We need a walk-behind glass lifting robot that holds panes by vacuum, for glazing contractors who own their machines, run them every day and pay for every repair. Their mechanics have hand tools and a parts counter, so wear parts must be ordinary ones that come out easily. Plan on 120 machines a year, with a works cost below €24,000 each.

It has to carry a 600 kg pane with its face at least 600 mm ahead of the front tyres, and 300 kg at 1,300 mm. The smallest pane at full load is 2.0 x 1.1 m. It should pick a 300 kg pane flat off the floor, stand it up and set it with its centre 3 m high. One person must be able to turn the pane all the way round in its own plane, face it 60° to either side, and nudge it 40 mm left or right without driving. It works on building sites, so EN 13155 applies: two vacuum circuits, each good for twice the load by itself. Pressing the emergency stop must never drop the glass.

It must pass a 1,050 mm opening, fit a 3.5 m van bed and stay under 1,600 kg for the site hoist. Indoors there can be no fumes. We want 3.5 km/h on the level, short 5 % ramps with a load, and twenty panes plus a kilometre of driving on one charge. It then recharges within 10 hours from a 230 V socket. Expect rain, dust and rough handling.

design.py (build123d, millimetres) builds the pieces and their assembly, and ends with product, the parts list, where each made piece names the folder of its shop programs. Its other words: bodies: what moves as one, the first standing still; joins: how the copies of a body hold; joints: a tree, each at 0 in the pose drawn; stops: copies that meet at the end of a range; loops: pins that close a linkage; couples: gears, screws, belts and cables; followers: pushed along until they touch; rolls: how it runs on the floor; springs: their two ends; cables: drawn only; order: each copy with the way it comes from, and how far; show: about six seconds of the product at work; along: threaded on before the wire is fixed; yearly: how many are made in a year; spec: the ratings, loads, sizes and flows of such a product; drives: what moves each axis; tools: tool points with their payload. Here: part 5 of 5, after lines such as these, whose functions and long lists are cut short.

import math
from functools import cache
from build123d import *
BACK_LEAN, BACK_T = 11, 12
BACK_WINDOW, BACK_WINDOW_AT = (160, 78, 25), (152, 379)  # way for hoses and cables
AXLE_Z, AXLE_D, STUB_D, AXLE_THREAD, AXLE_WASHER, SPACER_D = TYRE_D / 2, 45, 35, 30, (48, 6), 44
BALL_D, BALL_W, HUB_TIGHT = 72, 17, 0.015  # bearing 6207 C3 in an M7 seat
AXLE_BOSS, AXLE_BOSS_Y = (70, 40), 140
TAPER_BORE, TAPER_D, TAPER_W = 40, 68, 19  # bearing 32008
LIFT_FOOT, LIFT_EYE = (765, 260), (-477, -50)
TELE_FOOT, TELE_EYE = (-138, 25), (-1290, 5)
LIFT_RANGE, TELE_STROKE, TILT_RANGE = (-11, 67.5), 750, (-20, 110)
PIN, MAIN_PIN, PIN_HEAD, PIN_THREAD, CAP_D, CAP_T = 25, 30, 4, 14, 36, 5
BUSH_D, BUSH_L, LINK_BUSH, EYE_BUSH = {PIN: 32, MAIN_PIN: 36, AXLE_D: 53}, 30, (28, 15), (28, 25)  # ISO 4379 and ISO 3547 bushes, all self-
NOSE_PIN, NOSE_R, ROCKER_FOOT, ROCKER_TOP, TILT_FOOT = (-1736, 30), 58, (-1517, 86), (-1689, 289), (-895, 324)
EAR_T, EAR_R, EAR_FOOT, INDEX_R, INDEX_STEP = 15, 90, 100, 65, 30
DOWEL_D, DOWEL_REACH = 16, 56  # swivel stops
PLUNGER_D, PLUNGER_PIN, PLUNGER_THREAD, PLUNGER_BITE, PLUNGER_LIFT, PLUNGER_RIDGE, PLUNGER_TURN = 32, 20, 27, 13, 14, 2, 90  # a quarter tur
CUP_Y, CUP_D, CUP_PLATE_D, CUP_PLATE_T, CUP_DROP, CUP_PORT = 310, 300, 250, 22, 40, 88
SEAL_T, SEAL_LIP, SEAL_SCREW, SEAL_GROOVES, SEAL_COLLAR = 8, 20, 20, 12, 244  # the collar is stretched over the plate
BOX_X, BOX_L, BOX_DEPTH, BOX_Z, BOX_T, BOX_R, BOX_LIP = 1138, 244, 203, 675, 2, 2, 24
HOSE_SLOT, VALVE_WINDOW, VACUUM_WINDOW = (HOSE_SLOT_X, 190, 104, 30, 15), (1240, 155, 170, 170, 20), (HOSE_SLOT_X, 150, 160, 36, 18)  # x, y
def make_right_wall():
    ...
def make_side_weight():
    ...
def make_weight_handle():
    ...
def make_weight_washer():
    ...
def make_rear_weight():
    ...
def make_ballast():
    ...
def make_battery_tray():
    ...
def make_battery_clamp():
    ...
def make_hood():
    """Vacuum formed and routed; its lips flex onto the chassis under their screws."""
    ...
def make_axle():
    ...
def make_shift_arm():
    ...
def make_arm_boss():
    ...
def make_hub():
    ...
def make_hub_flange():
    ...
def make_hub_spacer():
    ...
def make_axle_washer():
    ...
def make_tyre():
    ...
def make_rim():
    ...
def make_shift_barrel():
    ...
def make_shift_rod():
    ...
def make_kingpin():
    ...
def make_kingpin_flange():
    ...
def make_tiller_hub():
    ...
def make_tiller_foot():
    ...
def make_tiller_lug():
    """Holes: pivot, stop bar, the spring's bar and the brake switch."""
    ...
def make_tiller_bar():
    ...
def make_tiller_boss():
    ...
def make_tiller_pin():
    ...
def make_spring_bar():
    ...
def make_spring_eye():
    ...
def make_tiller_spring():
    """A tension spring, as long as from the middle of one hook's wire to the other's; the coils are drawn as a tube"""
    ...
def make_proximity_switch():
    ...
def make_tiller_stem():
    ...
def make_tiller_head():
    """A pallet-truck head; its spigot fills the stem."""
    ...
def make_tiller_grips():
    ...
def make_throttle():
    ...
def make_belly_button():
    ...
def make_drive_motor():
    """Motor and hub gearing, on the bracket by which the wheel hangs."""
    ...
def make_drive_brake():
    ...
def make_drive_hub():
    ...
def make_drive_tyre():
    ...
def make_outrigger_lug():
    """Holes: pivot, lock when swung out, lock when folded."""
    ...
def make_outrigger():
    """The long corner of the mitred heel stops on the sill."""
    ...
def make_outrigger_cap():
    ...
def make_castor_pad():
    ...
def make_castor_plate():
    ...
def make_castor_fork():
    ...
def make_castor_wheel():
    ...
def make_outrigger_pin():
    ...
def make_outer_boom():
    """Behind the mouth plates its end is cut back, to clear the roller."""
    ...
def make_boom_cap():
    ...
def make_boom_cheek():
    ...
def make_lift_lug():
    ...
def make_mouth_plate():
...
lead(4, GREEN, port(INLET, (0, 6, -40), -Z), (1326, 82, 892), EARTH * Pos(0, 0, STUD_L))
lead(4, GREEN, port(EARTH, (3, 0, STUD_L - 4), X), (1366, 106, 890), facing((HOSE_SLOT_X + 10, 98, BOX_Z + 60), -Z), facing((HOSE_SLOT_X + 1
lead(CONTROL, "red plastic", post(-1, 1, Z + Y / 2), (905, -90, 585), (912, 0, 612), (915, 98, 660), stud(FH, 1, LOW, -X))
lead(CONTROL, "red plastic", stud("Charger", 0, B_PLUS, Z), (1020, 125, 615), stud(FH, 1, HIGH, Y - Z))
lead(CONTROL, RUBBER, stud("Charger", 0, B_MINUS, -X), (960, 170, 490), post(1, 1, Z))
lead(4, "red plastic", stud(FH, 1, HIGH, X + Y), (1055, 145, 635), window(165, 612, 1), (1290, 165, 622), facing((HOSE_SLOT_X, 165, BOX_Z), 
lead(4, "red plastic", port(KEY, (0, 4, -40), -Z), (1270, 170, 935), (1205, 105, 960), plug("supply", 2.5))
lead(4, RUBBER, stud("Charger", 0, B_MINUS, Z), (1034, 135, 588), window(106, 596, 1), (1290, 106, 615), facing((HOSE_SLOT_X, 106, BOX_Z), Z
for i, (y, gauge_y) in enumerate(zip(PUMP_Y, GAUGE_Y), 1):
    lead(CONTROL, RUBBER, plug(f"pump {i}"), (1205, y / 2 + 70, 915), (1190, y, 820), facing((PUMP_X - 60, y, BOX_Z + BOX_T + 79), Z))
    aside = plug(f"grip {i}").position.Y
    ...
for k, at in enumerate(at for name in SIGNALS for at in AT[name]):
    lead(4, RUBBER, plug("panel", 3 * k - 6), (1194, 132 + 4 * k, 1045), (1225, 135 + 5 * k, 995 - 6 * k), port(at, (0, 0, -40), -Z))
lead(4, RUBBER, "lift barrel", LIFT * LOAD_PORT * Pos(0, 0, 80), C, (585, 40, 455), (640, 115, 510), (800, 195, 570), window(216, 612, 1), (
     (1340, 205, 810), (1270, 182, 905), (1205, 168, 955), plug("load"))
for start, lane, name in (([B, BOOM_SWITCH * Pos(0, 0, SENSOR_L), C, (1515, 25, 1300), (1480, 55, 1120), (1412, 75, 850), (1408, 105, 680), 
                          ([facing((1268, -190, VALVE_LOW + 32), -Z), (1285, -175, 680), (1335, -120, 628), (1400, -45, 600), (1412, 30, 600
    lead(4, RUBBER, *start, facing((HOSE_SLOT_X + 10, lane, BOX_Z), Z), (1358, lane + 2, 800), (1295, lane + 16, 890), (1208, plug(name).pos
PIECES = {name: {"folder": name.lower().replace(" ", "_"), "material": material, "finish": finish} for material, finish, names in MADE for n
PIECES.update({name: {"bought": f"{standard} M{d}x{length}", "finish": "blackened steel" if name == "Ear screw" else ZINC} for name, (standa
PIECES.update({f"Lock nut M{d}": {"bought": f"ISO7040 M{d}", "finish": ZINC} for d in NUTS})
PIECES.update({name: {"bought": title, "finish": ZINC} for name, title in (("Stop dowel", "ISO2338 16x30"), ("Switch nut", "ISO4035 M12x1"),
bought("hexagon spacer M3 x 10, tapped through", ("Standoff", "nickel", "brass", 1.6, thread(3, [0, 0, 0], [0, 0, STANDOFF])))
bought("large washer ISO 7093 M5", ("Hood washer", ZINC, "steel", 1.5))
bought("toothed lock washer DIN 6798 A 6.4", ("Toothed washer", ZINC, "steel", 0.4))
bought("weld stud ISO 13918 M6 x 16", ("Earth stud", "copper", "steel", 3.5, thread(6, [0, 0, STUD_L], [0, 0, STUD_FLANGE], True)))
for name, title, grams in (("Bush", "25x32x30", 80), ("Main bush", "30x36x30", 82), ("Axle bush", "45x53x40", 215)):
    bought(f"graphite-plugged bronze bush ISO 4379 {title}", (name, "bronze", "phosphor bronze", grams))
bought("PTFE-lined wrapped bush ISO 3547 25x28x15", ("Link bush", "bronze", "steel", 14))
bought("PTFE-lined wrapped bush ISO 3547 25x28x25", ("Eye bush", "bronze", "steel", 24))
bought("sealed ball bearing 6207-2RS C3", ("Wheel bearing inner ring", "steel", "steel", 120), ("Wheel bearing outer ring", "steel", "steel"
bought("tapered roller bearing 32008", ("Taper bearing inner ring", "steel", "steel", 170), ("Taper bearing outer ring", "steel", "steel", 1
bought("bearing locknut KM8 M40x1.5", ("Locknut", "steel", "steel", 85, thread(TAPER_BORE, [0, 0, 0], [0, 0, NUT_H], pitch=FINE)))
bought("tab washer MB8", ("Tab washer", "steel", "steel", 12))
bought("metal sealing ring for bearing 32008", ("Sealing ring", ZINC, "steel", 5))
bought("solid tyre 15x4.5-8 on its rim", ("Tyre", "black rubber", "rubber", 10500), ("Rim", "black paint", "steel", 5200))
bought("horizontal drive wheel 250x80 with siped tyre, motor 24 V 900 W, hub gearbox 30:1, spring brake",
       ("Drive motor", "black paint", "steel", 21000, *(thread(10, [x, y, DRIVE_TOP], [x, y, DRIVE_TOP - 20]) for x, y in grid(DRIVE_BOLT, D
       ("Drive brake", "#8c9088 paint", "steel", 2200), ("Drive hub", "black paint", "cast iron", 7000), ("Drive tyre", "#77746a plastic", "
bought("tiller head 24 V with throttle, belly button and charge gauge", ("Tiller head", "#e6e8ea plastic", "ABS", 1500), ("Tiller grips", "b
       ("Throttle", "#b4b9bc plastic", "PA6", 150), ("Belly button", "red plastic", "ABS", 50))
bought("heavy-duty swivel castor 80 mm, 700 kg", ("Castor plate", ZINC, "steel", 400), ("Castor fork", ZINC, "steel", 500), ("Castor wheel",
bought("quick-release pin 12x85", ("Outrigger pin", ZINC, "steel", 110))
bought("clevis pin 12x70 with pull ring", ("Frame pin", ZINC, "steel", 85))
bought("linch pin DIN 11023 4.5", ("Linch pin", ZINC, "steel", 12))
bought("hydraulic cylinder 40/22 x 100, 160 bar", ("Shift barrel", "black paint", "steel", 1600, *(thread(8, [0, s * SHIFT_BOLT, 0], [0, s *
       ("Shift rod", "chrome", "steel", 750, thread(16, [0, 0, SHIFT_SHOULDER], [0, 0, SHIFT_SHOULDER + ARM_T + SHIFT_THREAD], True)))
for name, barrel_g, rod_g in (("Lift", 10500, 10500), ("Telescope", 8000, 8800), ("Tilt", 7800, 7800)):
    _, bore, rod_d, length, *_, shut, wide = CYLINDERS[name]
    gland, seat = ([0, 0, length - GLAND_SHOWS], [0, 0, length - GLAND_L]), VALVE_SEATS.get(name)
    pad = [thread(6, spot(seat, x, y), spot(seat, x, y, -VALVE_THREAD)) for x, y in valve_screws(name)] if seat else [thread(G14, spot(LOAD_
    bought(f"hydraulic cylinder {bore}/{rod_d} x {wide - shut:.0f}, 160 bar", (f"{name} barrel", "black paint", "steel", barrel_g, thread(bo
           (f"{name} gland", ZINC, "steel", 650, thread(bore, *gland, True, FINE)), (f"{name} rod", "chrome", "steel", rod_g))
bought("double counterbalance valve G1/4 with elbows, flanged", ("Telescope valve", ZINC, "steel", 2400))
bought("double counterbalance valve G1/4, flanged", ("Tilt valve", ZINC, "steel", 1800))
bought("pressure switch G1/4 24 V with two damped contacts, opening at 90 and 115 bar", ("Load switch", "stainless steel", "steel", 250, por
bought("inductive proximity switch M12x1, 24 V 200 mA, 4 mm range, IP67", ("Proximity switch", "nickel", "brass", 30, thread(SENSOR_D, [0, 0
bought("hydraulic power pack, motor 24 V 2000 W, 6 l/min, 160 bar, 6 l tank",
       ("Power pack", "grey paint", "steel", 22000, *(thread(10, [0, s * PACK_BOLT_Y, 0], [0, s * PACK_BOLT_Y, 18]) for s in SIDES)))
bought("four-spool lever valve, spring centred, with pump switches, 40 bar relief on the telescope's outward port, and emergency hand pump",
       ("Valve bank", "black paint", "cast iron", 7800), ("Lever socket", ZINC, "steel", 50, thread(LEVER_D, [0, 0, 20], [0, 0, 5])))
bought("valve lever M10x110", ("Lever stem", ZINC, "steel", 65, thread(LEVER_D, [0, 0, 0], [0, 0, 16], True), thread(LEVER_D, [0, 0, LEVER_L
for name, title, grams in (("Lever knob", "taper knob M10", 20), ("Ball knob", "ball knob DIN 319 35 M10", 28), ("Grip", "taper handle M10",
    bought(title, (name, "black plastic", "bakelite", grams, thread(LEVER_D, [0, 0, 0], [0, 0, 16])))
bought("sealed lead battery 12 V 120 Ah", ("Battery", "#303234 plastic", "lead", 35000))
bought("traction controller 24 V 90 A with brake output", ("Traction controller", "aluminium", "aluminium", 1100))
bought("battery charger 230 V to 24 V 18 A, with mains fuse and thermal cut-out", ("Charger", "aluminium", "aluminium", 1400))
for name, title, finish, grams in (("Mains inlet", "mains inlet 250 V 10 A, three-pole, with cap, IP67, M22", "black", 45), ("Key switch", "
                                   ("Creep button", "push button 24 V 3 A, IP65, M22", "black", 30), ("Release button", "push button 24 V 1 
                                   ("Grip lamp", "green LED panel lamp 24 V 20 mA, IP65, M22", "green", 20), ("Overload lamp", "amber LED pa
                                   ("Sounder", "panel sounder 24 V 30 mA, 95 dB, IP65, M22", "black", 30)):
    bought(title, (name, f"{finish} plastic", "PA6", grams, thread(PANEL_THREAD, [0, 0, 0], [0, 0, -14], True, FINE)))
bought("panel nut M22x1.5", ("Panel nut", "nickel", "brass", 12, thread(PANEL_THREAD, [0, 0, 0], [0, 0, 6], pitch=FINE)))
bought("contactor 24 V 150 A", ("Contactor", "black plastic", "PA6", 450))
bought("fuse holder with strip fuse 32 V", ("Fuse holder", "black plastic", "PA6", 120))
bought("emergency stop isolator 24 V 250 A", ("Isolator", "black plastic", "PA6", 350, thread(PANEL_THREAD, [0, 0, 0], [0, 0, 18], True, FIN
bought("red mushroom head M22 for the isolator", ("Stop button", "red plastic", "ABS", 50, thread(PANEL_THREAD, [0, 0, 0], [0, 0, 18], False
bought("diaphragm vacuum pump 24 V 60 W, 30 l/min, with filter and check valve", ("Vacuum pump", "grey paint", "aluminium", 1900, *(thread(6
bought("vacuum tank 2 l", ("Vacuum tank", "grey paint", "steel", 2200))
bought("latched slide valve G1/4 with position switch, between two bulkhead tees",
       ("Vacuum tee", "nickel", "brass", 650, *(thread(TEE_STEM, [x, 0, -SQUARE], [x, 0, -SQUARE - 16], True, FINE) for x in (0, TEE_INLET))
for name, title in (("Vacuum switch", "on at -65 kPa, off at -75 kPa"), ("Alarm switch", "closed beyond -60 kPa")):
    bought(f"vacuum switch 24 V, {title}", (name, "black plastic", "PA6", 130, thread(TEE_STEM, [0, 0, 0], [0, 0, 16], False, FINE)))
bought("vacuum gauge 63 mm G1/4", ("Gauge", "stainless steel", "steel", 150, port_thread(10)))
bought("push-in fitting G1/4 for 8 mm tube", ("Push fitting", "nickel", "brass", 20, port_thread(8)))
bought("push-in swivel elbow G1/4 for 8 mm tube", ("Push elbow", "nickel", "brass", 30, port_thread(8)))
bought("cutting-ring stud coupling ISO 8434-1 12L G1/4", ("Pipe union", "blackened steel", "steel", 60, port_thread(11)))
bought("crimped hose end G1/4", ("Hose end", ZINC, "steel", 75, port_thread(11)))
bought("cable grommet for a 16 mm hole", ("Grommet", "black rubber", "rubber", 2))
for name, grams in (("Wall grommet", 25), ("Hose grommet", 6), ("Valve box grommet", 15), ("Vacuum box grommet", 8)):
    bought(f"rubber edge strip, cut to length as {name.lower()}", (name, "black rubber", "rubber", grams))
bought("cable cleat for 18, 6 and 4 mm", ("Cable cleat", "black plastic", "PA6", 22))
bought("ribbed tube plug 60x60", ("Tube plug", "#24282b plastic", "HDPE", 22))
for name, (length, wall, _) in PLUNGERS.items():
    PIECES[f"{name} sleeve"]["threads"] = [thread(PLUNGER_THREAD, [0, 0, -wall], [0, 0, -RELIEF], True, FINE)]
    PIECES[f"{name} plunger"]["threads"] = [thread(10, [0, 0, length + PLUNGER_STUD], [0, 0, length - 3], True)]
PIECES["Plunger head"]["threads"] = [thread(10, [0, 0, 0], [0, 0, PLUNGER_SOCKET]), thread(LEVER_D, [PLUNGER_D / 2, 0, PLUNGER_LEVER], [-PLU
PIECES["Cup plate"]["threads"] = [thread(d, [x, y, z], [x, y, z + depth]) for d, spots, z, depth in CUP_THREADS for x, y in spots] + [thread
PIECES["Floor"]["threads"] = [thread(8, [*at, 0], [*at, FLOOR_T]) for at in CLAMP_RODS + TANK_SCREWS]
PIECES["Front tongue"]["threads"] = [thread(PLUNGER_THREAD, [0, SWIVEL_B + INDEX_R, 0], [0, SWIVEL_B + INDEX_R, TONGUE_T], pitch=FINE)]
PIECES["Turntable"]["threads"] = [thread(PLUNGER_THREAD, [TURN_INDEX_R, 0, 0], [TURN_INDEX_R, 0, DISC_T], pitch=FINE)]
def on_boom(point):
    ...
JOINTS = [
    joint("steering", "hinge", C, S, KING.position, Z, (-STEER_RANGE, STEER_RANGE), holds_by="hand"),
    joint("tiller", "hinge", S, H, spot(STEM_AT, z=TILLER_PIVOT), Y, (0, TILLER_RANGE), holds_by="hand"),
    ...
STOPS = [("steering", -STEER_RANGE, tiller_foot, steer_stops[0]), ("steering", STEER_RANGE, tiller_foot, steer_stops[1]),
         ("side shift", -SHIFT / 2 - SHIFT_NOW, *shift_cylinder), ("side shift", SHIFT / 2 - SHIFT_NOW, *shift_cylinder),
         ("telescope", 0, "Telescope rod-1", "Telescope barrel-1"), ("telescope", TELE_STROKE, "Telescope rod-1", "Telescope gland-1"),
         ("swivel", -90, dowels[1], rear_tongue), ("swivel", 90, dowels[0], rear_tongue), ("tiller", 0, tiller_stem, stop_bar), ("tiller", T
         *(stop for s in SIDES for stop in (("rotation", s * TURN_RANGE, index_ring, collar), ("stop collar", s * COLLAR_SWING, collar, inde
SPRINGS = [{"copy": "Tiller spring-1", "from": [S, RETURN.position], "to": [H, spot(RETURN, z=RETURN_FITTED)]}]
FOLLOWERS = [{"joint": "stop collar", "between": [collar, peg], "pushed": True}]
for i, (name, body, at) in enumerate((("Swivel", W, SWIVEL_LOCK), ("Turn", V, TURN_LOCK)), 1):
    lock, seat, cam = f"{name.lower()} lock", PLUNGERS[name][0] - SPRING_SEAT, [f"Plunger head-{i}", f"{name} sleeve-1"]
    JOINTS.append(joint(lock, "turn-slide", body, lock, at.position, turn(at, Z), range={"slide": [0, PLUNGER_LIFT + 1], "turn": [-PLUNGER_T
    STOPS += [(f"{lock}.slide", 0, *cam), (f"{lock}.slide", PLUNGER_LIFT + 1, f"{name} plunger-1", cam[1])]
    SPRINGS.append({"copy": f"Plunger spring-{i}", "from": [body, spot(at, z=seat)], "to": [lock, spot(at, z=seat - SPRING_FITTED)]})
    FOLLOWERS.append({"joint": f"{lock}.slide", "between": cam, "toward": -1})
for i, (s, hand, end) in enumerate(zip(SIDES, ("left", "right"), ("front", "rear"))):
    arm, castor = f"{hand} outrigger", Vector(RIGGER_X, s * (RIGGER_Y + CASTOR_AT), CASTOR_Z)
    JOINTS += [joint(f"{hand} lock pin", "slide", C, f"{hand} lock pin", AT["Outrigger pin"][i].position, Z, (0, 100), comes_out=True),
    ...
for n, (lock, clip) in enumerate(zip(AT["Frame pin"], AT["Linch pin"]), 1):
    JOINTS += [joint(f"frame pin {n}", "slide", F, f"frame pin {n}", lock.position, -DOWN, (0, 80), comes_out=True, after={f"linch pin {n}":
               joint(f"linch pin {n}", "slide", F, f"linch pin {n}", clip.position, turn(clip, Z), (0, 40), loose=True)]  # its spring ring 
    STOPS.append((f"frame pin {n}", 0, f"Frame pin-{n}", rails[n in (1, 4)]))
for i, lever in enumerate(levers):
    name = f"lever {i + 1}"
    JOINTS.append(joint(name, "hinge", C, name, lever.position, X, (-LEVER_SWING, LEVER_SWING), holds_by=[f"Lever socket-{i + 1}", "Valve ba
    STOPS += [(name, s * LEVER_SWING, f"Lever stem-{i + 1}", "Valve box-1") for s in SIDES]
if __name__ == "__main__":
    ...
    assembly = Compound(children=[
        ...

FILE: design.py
        *[at * make_outrigger_lug() for at in AT["Outrigger lug"]],  # Outrigger lug
        AT["Right wall"][0] * make_right_wall(),  # Right wall-1
        *[at * make_bush(MAIN_PIN, BUSH_D[MAIN_PIN], BUSH_L) for at in AT["Main bush"]],  # Main bush
        *[at * make_bush(AXLE_D, BUSH_D[AXLE_D], AXLE_BOSS[1]) for at in AT["Axle bush"]],  # Axle bush
        AT["Shift barrel"][0] * make_shift_barrel(),  # Shift barrel-1

        AT["Shift rod"][0] * make_shift_rod(),  # Shift rod-1
        *[at * make_screw(*SCREWS["Flange screw"]) for at in AT["Flange screw"]],  # Flange screw
        AT["Shift arm"][0] * make_shift_arm(),  # Shift arm-1
        AT["Arm boss"][0] * make_arm_boss(),  # Arm boss-1
        AT["Lock nut M16"][0] * make_lock_nut(16),  # Lock nut M16-1
        AT["Axle"][0] * make_axle(),  # Axle-1
        AT["Arm screw"][0] * make_screw(*SCREWS["Arm screw"]),  # Arm screw-1
        *[at * make_hub() for at in AT["Hub"]],  # Hub
        *[at * make_hub_flange() for at in AT["Hub flange"]],  # Hub flange
        *[at * make_race(STUB_D, BALL_D, BALL_W, True) for at in AT["Wheel bearing inner ring"]],  # Wheel bearing inner ring
        *[at * make_race(STUB_D, BALL_D, BALL_W, False) for at in AT["Wheel bearing outer ring"]],  # Wheel bearing outer ring
        *[at * make_hub_spacer() for at in AT["Hub spacer"]],  # Hub spacer
        *[at * make_rim() for at in AT["Rim"]],  # Rim
        *[at * make_tyre() for at in AT["Tyre"]],  # Tyre
        *[at * make_screw(*SCREWS["Wheel bolt"]) for at in AT["Wheel bolt"]],  # Wheel bolt
        *[at * make_lock_nut(12) for at in AT["Lock nut M12"]],  # Lock nut M12
        *[at * make_axle_washer() for at in AT["Axle washer"]],  # Axle washer
        *[at * make_screw(*SCREWS["Axle bolt"]) for at in AT["Axle bolt"]],  # Axle bolt
        AT["Kingpin"][0] * make_kingpin(),  # Kingpin-1
        AT["Kingpin flange"][0] * make_kingpin_flange(),  # Kingpin flange-1
        AT["Drive motor"][0] * make_drive_motor(),  # Drive motor-1
        AT["Drive brake"][0] * make_drive_brake(),  # Drive brake-1
        AT["Drive hub"][0] * make_drive_hub(),  # Drive hub-1
        AT["Drive tyre"][0] * make_drive_tyre(),  # Drive tyre-1
        *[at * make_screw(*SCREWS["Drive screw"]) for at in AT["Drive screw"]],  # Drive screw
        *[at * make_race(TAPER_BORE, TAPER_D, TAPER_W, True) for at in AT["Taper bearing inner ring"]],  # Taper bearing inner ring
        *[at * make_race(TAPER_BORE, TAPER_D, TAPER_W, False) for at in AT["Taper bearing outer ring"]],  # Taper bearing outer ring
        *[at * make_locknut() for at in AT["Locknut"]],  # Locknut
        *[at * make_sealing_ring() for at in AT["Sealing ring"]],  # Sealing ring
        AT["Tab washer"][0] * make_tab_washer(),  # Tab washer-1
        AT["Tiller hub"][0] * make_tiller_hub(),  # Tiller hub-1
        AT["Tiller foot"][0] * make_tiller_foot(),  # Tiller foot-1
        *[at * make_tiller_lug() for at in AT["Tiller lug"]],  # Tiller lug
        AT["Tiller bar"][0] * make_tiller_bar(),  # Tiller bar-1
        AT["Spring bar"][0] * make_spring_bar(),  # Spring bar-1
        AT["Tiller boss"][0] * make_tiller_boss(),  # Tiller boss-1
        AT["Tiller pin"][0] * make_tiller_pin(),  # Tiller pin-1
        AT["Spring eye"][0] * make_spring_eye(),  # Spring eye-1
        AT["Tiller spring"][0] * make_tiller_spring(),  # Tiller spring-1
        *[at * make_proximity_switch() for at in AT["Proximity switch"]],  # Proximity switch
        *[at * make_switch_nut() for at in AT["Switch nut"]],  # Switch nut
        AT["Creep button"][0] * make_push_button(),  # Creep button-1
        AT["Tiller stem"][0] * make_tiller_stem(),  # Tiller stem-1
        AT["Grommet"][0] * make_grommet(),  # Grommet-1
        AT["Tiller head"][0] * make_tiller_head(),  # Tiller head-1
        AT["Tiller grips"][0] * make_tiller_grips(),  # Tiller grips-1
        AT["Throttle"][0] * make_throttle(),  # Throttle-1
        AT["Belly button"][0] * make_belly_button(),  # Belly button-1
        AT["Head bolt"][0] * make_screw(*SCREWS["Head bolt"]),  # Head bolt-1
        *[at * make_lock_nut(8) for at in AT["Lock nut M8"]],  # Lock nut M8
        AT["Tiller bolt"][0] * make_screw(*SCREWS["Tiller bolt"]),  # Tiller bolt-1
        AT["Lock nut M10"][0] * make_lock_nut(10),  # Lock nut M10-1
        *[at * make_outrigger() for at in AT["Outrigger"]],  # Outrigger
        *[at * make_outrigger_cap() for at in AT["Outrigger cap"]],  # Outrigger cap
        *[at * make_castor_pad() for at in AT["Castor pad"]],  # Castor pad
        *[at * make_castor_plate() for at in AT["Castor plate"]],  # Castor plate
        *[at * make_castor_fork() for at in AT["Castor fork"]],  # Castor fork
        *[at * make_castor_wheel() for at in AT["Castor wheel"]],  # Castor wheel
        *[at * make_screw(*SCREWS["Castor bolt"]) for at in AT["Castor bolt"]],  # Castor bolt
        *[at * make_screw(*SCREWS["Outrigger bolt"]) for at in AT["Outrigger bolt"]],  # Outrigger bolt
        *[at * make_outrigger_pin() for at in AT["Outrigger pin"]],  # Outrigger pin
        AT["Cable cleat"][0] * make_cable_cleat(),  # Cable cleat-1
        AT["Cleat screw"][0] * make_screw(*SCREWS["Cleat screw"]),  # Cleat screw-1
        *[at * make_side_weight() for at in AT["Side weight"]],  # Side weight
        *[at * make_weight_handle() for at in AT["Weight handle"]],  # Weight handle
        *[at * make_weight_washer() for at in AT["Weight washer"]],  # Weight washer
        *[at * make_screw(*SCREWS["Weight screw"]) for at in AT["Weight screw"]],  # Weight screw
        AT["Rear weight"][0] * make_rear_weight(),  # Rear weight-1
        *[at * make_screw(*SCREWS["Slab bolt"]) for at in AT["Slab bolt"]],  # Slab bolt
        AT["Lift barrel"][0] * make_barrel("Lift"),  # Lift barrel-1
        AT["Lift gland"][0] * make_gland("Lift"),  # Lift gland-1
        AT["Lift rod"][0] * make_rod("Lift"),  # Lift rod-1
        *[at * make_bush(PIN, *EYE_BUSH) for at in AT["Eye bush"]],  # Eye bush
        AT["Load switch"][0] * make_load_switch(),  # Load switch-1
        AT["Foot pin"][0] * make_foot_pin(),  # Foot pin-1
        *[at * make_pin_cap() for at in AT["Pin cap"]],  # Pin cap
        *[at * make_screw(*SCREWS["Cap screw"]) for at in AT["Cap screw"]],  # Cap screw
        AT["Keeper plate"][0] * make_keeper_plate(),  # Keeper plate-1
        AT["Flag screw"][0] * make_screw(*SCREWS["Flag screw"]),  # Flag screw-1
        *[at * make_ballast() for at in AT["Ballast"]],  # Ballast
        *[at * make_battery_tray() for at in AT["Battery tray"]],  # Battery tray
        *[at * make_battery() for at in AT["Battery"]],  # Battery
        *[at * make_screw(*SCREWS["Clamp rod"]) for at in AT["Clamp rod"]],  # Clamp rod
        *[at * make_battery_clamp() for at in AT["Battery clamp"]],  # Battery clamp
        *[at * make_edge_grommet(*BACK_WINDOW, BACK_T) for at in AT["Wall grommet"]],  # Wall grommet
        AT["Traction controller"][0] * make_controller(),  # Traction controller-1
        *[at * make_screw(*SCREWS["Unit screw"]) for at in AT["Unit screw"]],  # Unit screw
        AT["Charger"][0] * make_controller(),  # Charger-1
        *[at * make_contactor() for at in AT["Contactor"]],  # Contactor
        *[at * make_fuse_holder() for at in AT["Fuse holder"]],  # Fuse holder
        AT["Power pack"][0] * make_power_pack(),  # Power pack-1
        *[at * make_screw(*SCREWS["Pack screw"]) for at in AT["Pack screw"]],  # Pack screw
        *[at * make_vacuum_tank() for at in AT["Vacuum tank"]],  # Vacuum tank
        *[at * make_screw(*SCREWS["Tank screw"]) for at in AT["Tank screw"]],  # Tank screw
        AT["Hood"][0] * make_hood(),  # Hood-1
        *[at * make_hood_washer() for at in AT["Hood washer"]],  # Hood washer
        *[at * make_screw(*SCREWS["Hood screw"]) for at in AT["Hood screw"]],  # Hood screw
        AT["Valve box"][0] * make_valve_box(),  # Valve box-1
        AT["Valve box front"][0] * make_valve_box_front(),  # Valve box front-1
        AT["Valve box rear"][0] * make_valve_box_rear(),  # Valve box rear-1
        AT["Lever plate"][0] * make_lever_plate(),  # Lever plate-1
        AT["Hose grommet"][0] * make_edge_grommet(*HOSE_SLOT[2:], BOX_T),  # Hose grommet-1
        AT["Valve box grommet"][0] * make_edge_grommet(*VALVE_WINDOW[2:], BOX_T),  # Valve box grommet-1
        AT["Valve bank"][0] * make_valve_bank(),  # Valve bank-1
        *[at * make_lever_socket() for at in AT["Lever socket"]],  # Lever socket
        *[at * make_lever_stem() for at in AT["Lever stem"]],  # Lever stem
        *[at * make_lever_knob() for at in AT["Lever knob"]],  # Lever knob
        *[at * make_screw(*SCREWS["Panel screw"]) for at in AT["Panel screw"]],  # Panel screw
        *[at * make_lock_nut(6) for at in AT["Lock nut M6"]],  # Lock nut M6
        AT["Isolator"][0] * make_isolator(),  # Isolator-1
        AT["Stop button"][0] * make_stop_button(),  # Stop button-1
        AT["Valve box cover"][0] * make_valve_box_cover(),  # Valve box cover-1
        *[at * make_screw(*SCREWS["Cover screw"]) for at in AT["Cover screw"]],  # Cover screw
        AT["Vacuum box"][0] * make_vacuum_box(),  # Vacuum box-1
        AT["Vacuum box front"][0] * make_vacuum_box_front(),  # Vacuum box front-1
        *[at * make_standoff() for at in AT["Standoff"]],  # Standoff
        AT["Vacuum box rear"][0] * make_vacuum_box_rear(),  # Vacuum box rear-1
        AT["Vacuum box grommet"][0] * make_edge_grommet(*VACUUM_WINDOW[2:], BOX_T),  # Vacuum box grommet-1
        *[at * make_screw(*SCREWS["Box screw"]) for at in AT["Box screw"]],  # Box screw
        *[at * make_key_switch() for at in AT["Key switch"]],  # Key switch
        *[at * make_panel_nut() for at in AT["Panel nut"]],  # Panel nut
        AT["Mains inlet"][0] * make_mains_inlet(),  # Mains inlet-1
        AT["Earth stud"][0] * make_earth_stud(),  # Earth stud-1
        *[at * make_toothed_washer() for at in AT["Toothed washer"]],  # Toothed washer
        *[at * make_panel_lamp() for at in AT["Grip lamp"]],  # Grip lamp
        AT["Overload lamp"][0] * make_panel_lamp(),  # Overload lamp-1
        AT["Sounder"][0] * make_sounder(),  # Sounder-1
        AT["Release button"][0] * make_push_button(),  # Release button-1
        AT["Relay board"][0] * make_relay_board(),  # Relay board-1
        *[at * make_screw(*SCREWS["Board screw"]) for at in AT["Board screw"]],  # Board screw
        *[at * make_vacuum_pump() for at in AT["Vacuum pump"]],  # Vacuum pump
        *[at * make_screw(*SCREWS["Pump screw"]) for at in AT["Pump screw"]],  # Pump screw
        *[at * make_vacuum_tee() for at in AT["Vacuum tee"]],  # Vacuum tee
        *[at * make_valve_stand() for at in AT["Valve stand"]],  # Valve stand
        *[at * make_alarm_switch() for at in AT["Alarm switch"]],  # Alarm switch
        *[at * make_vacuum_switch() for at in AT["Vacuum switch"]],  # Vacuum switch
        *[at * make_gauge() for at in AT["Gauge"]],  # Gauge
        AT["Vacuum box cover"][0] * make_vacuum_box_cover(),  # Vacuum box cover-1
        AT["Outer boom"][0] * make_outer_boom(),  # Outer boom-1
        AT["Boom cap"][0] * make_boom_cap(),  # Boom cap-1
        *[at * make_boom_cheek() for at in AT["Boom cheek"]],  # Boom cheek
        *[at * make_lift_lug() for at in AT["Lift lug"]],  # Lift lug
        *[at * make_mouth_plate() for at in AT["Mouth plate"]],  # Mouth plate
        *[at * make_wear_pad() for at in AT["Wear pad"]],  # Wear pad
        AT["Inner boom"][0] * make_inner_boom(),  # Inner boom-1
        *[at * make_nose_cheek() for at in AT["Nose cheek"]],  # Nose cheek
        AT["Channel end"][0] * make_channel_end(),  # Channel end-1
        *[at * make_nose_boss() for at in AT["Nose boss"]],  # Nose boss
        AT["Roller"][0] * make_roller(),  # Roller-1
        *[at * make_bush(PIN, BUSH_D[PIN], BUSH_L) for at in AT["Bush"]],  # Bush
        *[at * make_line_block() for at in AT["Line block"]],  # Line block
        *[at * make_boom_pipe() for at in AT["Boom pipe"]],  # Boom pipe
        *[at * make_pipe_union() for at in AT["Pipe union"]],  # Pipe union
        *[at * make_hose_end() for at in AT["Hose end"]],  # Hose end
        *[at * make_screw(*SCREWS["Block screw"]) for at in AT["Block screw"]],  # Block screw
        *[at * make_push_fitting() for at in AT["Push fitting"]],  # Push fitting
        *[at * make_push_elbow() for at in AT["Push elbow"]],  # Push elbow
        *[at * make_boom_pin() for at in AT["Boom pin"]],  # Boom pin
        AT["Telescope barrel"][0] * make_barrel("Telescope"),  # Telescope barrel-1
        AT["Telescope gland"][0] * make_gland("Telescope"),  # Telescope gland-1
        AT["Telescope rod"][0] * make_rod("Telescope"),  # Telescope rod-1
        AT["Telescope valve"][0] * make_telescope_valve(),  # Telescope valve-1
        *[at * make_screw(*SCREWS["Telescope valve screw"]) for at in AT["Telescope valve screw"]],  # Telescope valve screw
        *[at * make_nose_pin() for at in AT["Nose pin"]],  # Nose pin
        *[at * make_main_pin() for at in AT["Main pin"]],  # Main pin
        AT["Rocker boss"][0] * make_rocker_boss(),  # Rocker boss-1
        *[at * make_rocker() for at in AT["Rocker"]],  # Rocker
        *[at * make_wrist_boss() for at in AT["Wrist boss"]],  # Wrist boss
        *[at * make_wrist_plate() for at in AT["Wrist plate"]],  # Wrist plate
        AT["Front tongue"][0] * make_front_tongue(),  # Front tongue-1
        AT["Rear tongue"][0] * make_rear_tongue(),  # Rear tongue-1
        AT["Turntable"][0] * make_turntable(),  # Turntable-1
        AT["Spindle"][0] * make_spindle(),  # Spindle-1
        *[at * make_swivel_ear() for at in AT["Swivel ear"]],  # Swivel ear
        *[at * make_dowel(DOWEL_D, 2 * EAR_T) for at in AT["Stop dowel"]],  # Stop dowel
        AT["Swivel sleeve"][0] * make_swivel_sleeve(),  # Swivel sleeve-1
        *[at * make_plunger_spring() for at in AT["Plunger spring"]],  # Plunger spring
        AT["Swivel plunger"][0] * make_swivel_plunger(),  # Swivel plunger-1
        *[at * make_plunger_head() for at in AT["Plunger head"]],  # Plunger head
        *[at * make_screw(*SCREWS["Plunger lever"]) for at in AT["Plunger lever"]],  # Plunger lever
        AT["Ball knob"][0] * make_ball_knob(),  # Ball knob-1
        AT["Turn sleeve"][0] * make_turn_sleeve(),  # Turn sleeve-1
        AT["Turn plunger"][0] * make_turn_plunger(),  # Turn plunger-1
        AT["Grip"][0] * make_grip(),  # Grip-1
        AT["Left rail"][0] * make_left_rail(),  # Left rail-1
        *[at * make_tie() for at in AT["Tie"]],  # Tie
        AT["Right rail"][0] * make_right_rail(),  # Right rail-1
        *[at * make_stub() for at in AT["Stub"]],  # Stub
        AT["Centre plate"][0] * make_centre_plate(),  # Centre plate-1
        AT["Index ring"][0] * make_index_ring(),  # Index ring-1
        AT["Spindle housing"][0] * make_spindle_housing(),  # Spindle housing-1
        AT["Stop collar"][0] * make_stop_collar(),  # Stop collar-1
        *[at * make_manifold() for at in AT["Manifold"]],  # Manifold
        *[at * make_screw(*SCREWS["Manifold screw"]) for at in AT["Manifold screw"]],  # Manifold screw
        *[at * make_tube_plug() for at in AT["Tube plug"]],  # Tube plug
        *[at * make_cup_plate() for at in AT["Cup plate"]],  # Cup plate
        *[at * make_cup_seal() for at in AT["Cup seal"]],  # Cup seal
        *[at * make_screw(*SCREWS["Seal screw"]) for at in AT["Seal screw"]],  # Seal screw
        *[at * make_port_ear() for at in AT["Port ear"]],  # Port ear
        *[at * make_cup_ear() for at in AT["Cup ear"]],  # Cup ear
        *[at * make_screw(*SCREWS["Ear screw"]) for at in AT["Ear screw"]],  # Ear screw
        *[at * make_screw(*SCREWS["Cup bolt"]) for at in AT["Cup bolt"]],  # Cup bolt
        *[at * make_crossbar() for at in AT["Crossbar"]],  # Crossbar
        *[at * make_slide() for at in AT["Slide"]],  # Slide
        *[at * make_screw(*SCREWS["Stop screw"]) for at in AT["Stop screw"]],  # Stop screw
        *[at * make_frame_pin() for at in AT["Frame pin"]],  # Frame pin
        *[at * make_linch_pin() for at in AT["Linch pin"]],  # Linch pin
        AT["Link boss"][0] * make_link_boss(),  # Link boss-1
        *[at * make_curved_link() for at in AT["Curved link"]],  # Curved link
        *[at * make_bush(PIN, *LINK_BUSH) for at in AT["Link bush"]],  # Link bush
        *[at * make_link_pin() for at in AT["Link pin"]],  # Link pin
        AT["Tilt barrel"][0] * make_barrel("Tilt"),  # Tilt barrel-1
        AT["Tilt gland"][0] * make_gland("Tilt"),  # Tilt gland-1
        AT["Tilt rod"][0] * make_rod("Tilt"),  # Tilt rod-1
        AT["Tilt valve"][0] * make_tilt_valve(),  # Tilt valve-1
        *[at * make_screw(*SCREWS["Tilt valve screw"]) for at in AT["Tilt valve screw"]],  # Tilt valve screw
    ])

product = {
    "name": "Glass vacuum lifting robot",
    "yearly": 120,

    "pieces": PIECES,
    "bodies": BODIES,
    "joins": JOINS,
    "joints": JOINTS,
    "stops": [{"joint": name, "at": at, "between": [a, b]} for name, at, a, b in STOPS],
    "loops": [{"between": [a, b], "at": on_boom(at), "axis": Y} for a, b, at in (("lift rod", B, LIFT_EYE), ("telescope rod", T, TELE_EYE), ("links", "rocker", ROCKER_TOP), ("tilt rod", "rocker", ROCKER_TOP))],
    "couples": [{"follows": "roller", "drive": "telescope", "between": [roller, inner_boom], "friction": True}],
    "springs": SPRINGS,
    "followers": FOLLOWERS,
    # Lift is given at mid-range, and has 77 % of that at its ends. Tilt gives its rating or more from 10 to 105 degrees; at 110, 600 kg stood upright asks 106 bar
    # The cylinders have no brakes; counterbalance valves hold them, and the closed spool holds the side shift
    "drives": [{"joint": "travel", "by": ["Drive motor-1", "Drive hub-1"], "rated": 90, "peak": 280, "speed": 510, "brake": True},
               {"joint": "side shift", "by": shift_cylinder, "rated": 11000, "peak": 14000, "speed": 20, "brake": True},
               {"joint": "lift", "by": ["Lift barrel-1", "Lift rod-1"], "rated": 23400, "peak": 28800, "speed": 3.2, "brake": True},
               {"joint": "telescope", "by": ["Telescope barrel-1", "Telescope rod-1"], "rated": 7800, "peak": 7850, "speed": 50, "brake": True},
               {"joint": "tilt", "by": ["Tilt barrel-1", "Tilt rod-1"], "rated": 4500, "peak": 5500, "speed": 9, "brake": True}],
    # Load chart: 600 kg drawn in and 300 kg run out, with 1.9 and 1.7 against tipping. The overload cut-out keeps to it: at 115 bar in the lift cylinder with the boom drawn in,
    # and at 90 bar once it has left its switch, all stops but drawing in, with 1.35 or more still in hand against tipping.
    # But drawing in runs the pump for all four levers: until the blocked moves have shut-off valves, a second lever can still move an overload.
    "tools": [{"on": centre_plate, "at": spot(FRAME, z=-CUP_DROP - CUP_PLATE_T - SEAL_LIP), "payload_kg": 600}],
    "rolls": {"along": [-1, 0, 0], "wheels": [["travel", "Drive tyre-1"], ["left wheel", "Tyre-1"], ["right wheel", "Tyre-2"]], "driven_by": "travel"},
    # Rails: 24 V from two 12 V 120 Ah batteries in series.
    #   Drives, 200 A: main fuse, stop isolator, both contactors; 25 mm2 cable. The stop button opens the isolator, which drops pump and traction and applies the spring brake.
    #   Control, 3 A: third fuse (10 A, in the valve box), after the isolator; 1.5 mm2 to the controller's key input, the lever switches and the relay board.
    #   Vacuum, 5 A: second fuse (25 A, shared with the 18 A charger), ahead of the isolator so that a stop never drops the pane; key switch; 2.5 mm2 to the relay board, which has a 5 A fuse for each pump.
    #   Warning, 0.2 A: on the relay board, through diodes from both the vacuum and the control rail, so that it is live whenever the machine can move; 1 A fuse.
    #   Mains, 230 V 3 A, only while charging: inlet on the vacuum box, earthed to a welded stud there and bonded to the mast; 3 x 1.5 mm2 to the charger, which has its own fuse.
    # Pump motor, 2000 W, 110 A: left contactor, whose coil the valve bank's spool switches close while the tiller's key is on. All but the switch for drawing in are fed through relay K5.
    # Load switch and the boom's proximity switch: in the coil of K5 (4 mm cables), which drops on overload or a broken lead and works the amber lamp and the sounder.
    #   The release button bridges them for 5 s, to set a load down or to come off the lift's end stop.
    # Drive motor, 900 W, 50 A (90 A peak), and its brake, 1 A: motor and brake outputs of the traction controller, in one 18 mm cable of 2 x 10 and 2 x 1.5 mm2; the controller closes the right contactor.
    # Throttle, belly button, key switch, creep button and charge gauge: inputs of the controller, by the 6 mm cable up the tiller stem. The tiller's proximity switch, by a 4 mm cable, applies the brake.
    # Vacuum pumps, 2.5 A each: relays K1 and K2 of the board, which the two vacuum switches on the tanks' side work (4 mm cables).
    # Alarm switches, on the cups' side: hold in relays K3 and K4, which light the green grip lamps. While either release valve stands at grip, a relay that has dropped works the sounder.
    "cables": CABLES,
    "order": ORDER,
    "show": [{"move": {"telescope": TELE_STROKE, "turn lock.turn": PLUNGER_TURN}, "seconds": 0.7},
             {"move": {"tilt": 9}, "seconds": 0.2},
             {"move": {"rotation": 90}, "seconds": 0.5},
             {"move": {"lift": -10.2, "tilt": 19.2, "turn lock.turn": 0, "tiller": 40}, "seconds": 0.6},
             {"move": {"lift": 20, "tilt": 79, "telescope": 400, "travel": 180}, "seconds": 1.2},
             {"move": {"lift": 45, "tilt": 54, "side shift": -70, "swivel lock.turn": PLUNGER_TURN}, "seconds": 1},
             {"move": {"swivel": 30, "steering": 30}, "seconds": 0.5},
             {"move": {"swivel": 0, "steering": 0, "side shift": 0, "turn lock.turn": PLUNGER_TURN}, "seconds": 0.5},
             {"move": {"rotation": 0, "swivel lock.turn": 0}, "seconds": 0.5},
             {"move": {"turn lock.turn": 0, "lift": 10, "tilt": 0, "travel": 0}, "seconds": 0.7},
             {"move": {"lift": 0, "telescope": 0, "tiller": 0}, "seconds": 0.5}],
    "spec": {"grams": 1400000, "volts": 24, "watts": 2000,
             "flows": [{"of": "oil", "bar": 160, "in": spot(AT["Hose end"][n], z=25), "out": spot(AT["Hose end"][n + 2], z=25), "bore": 5} for n in (0, 1)]},
}
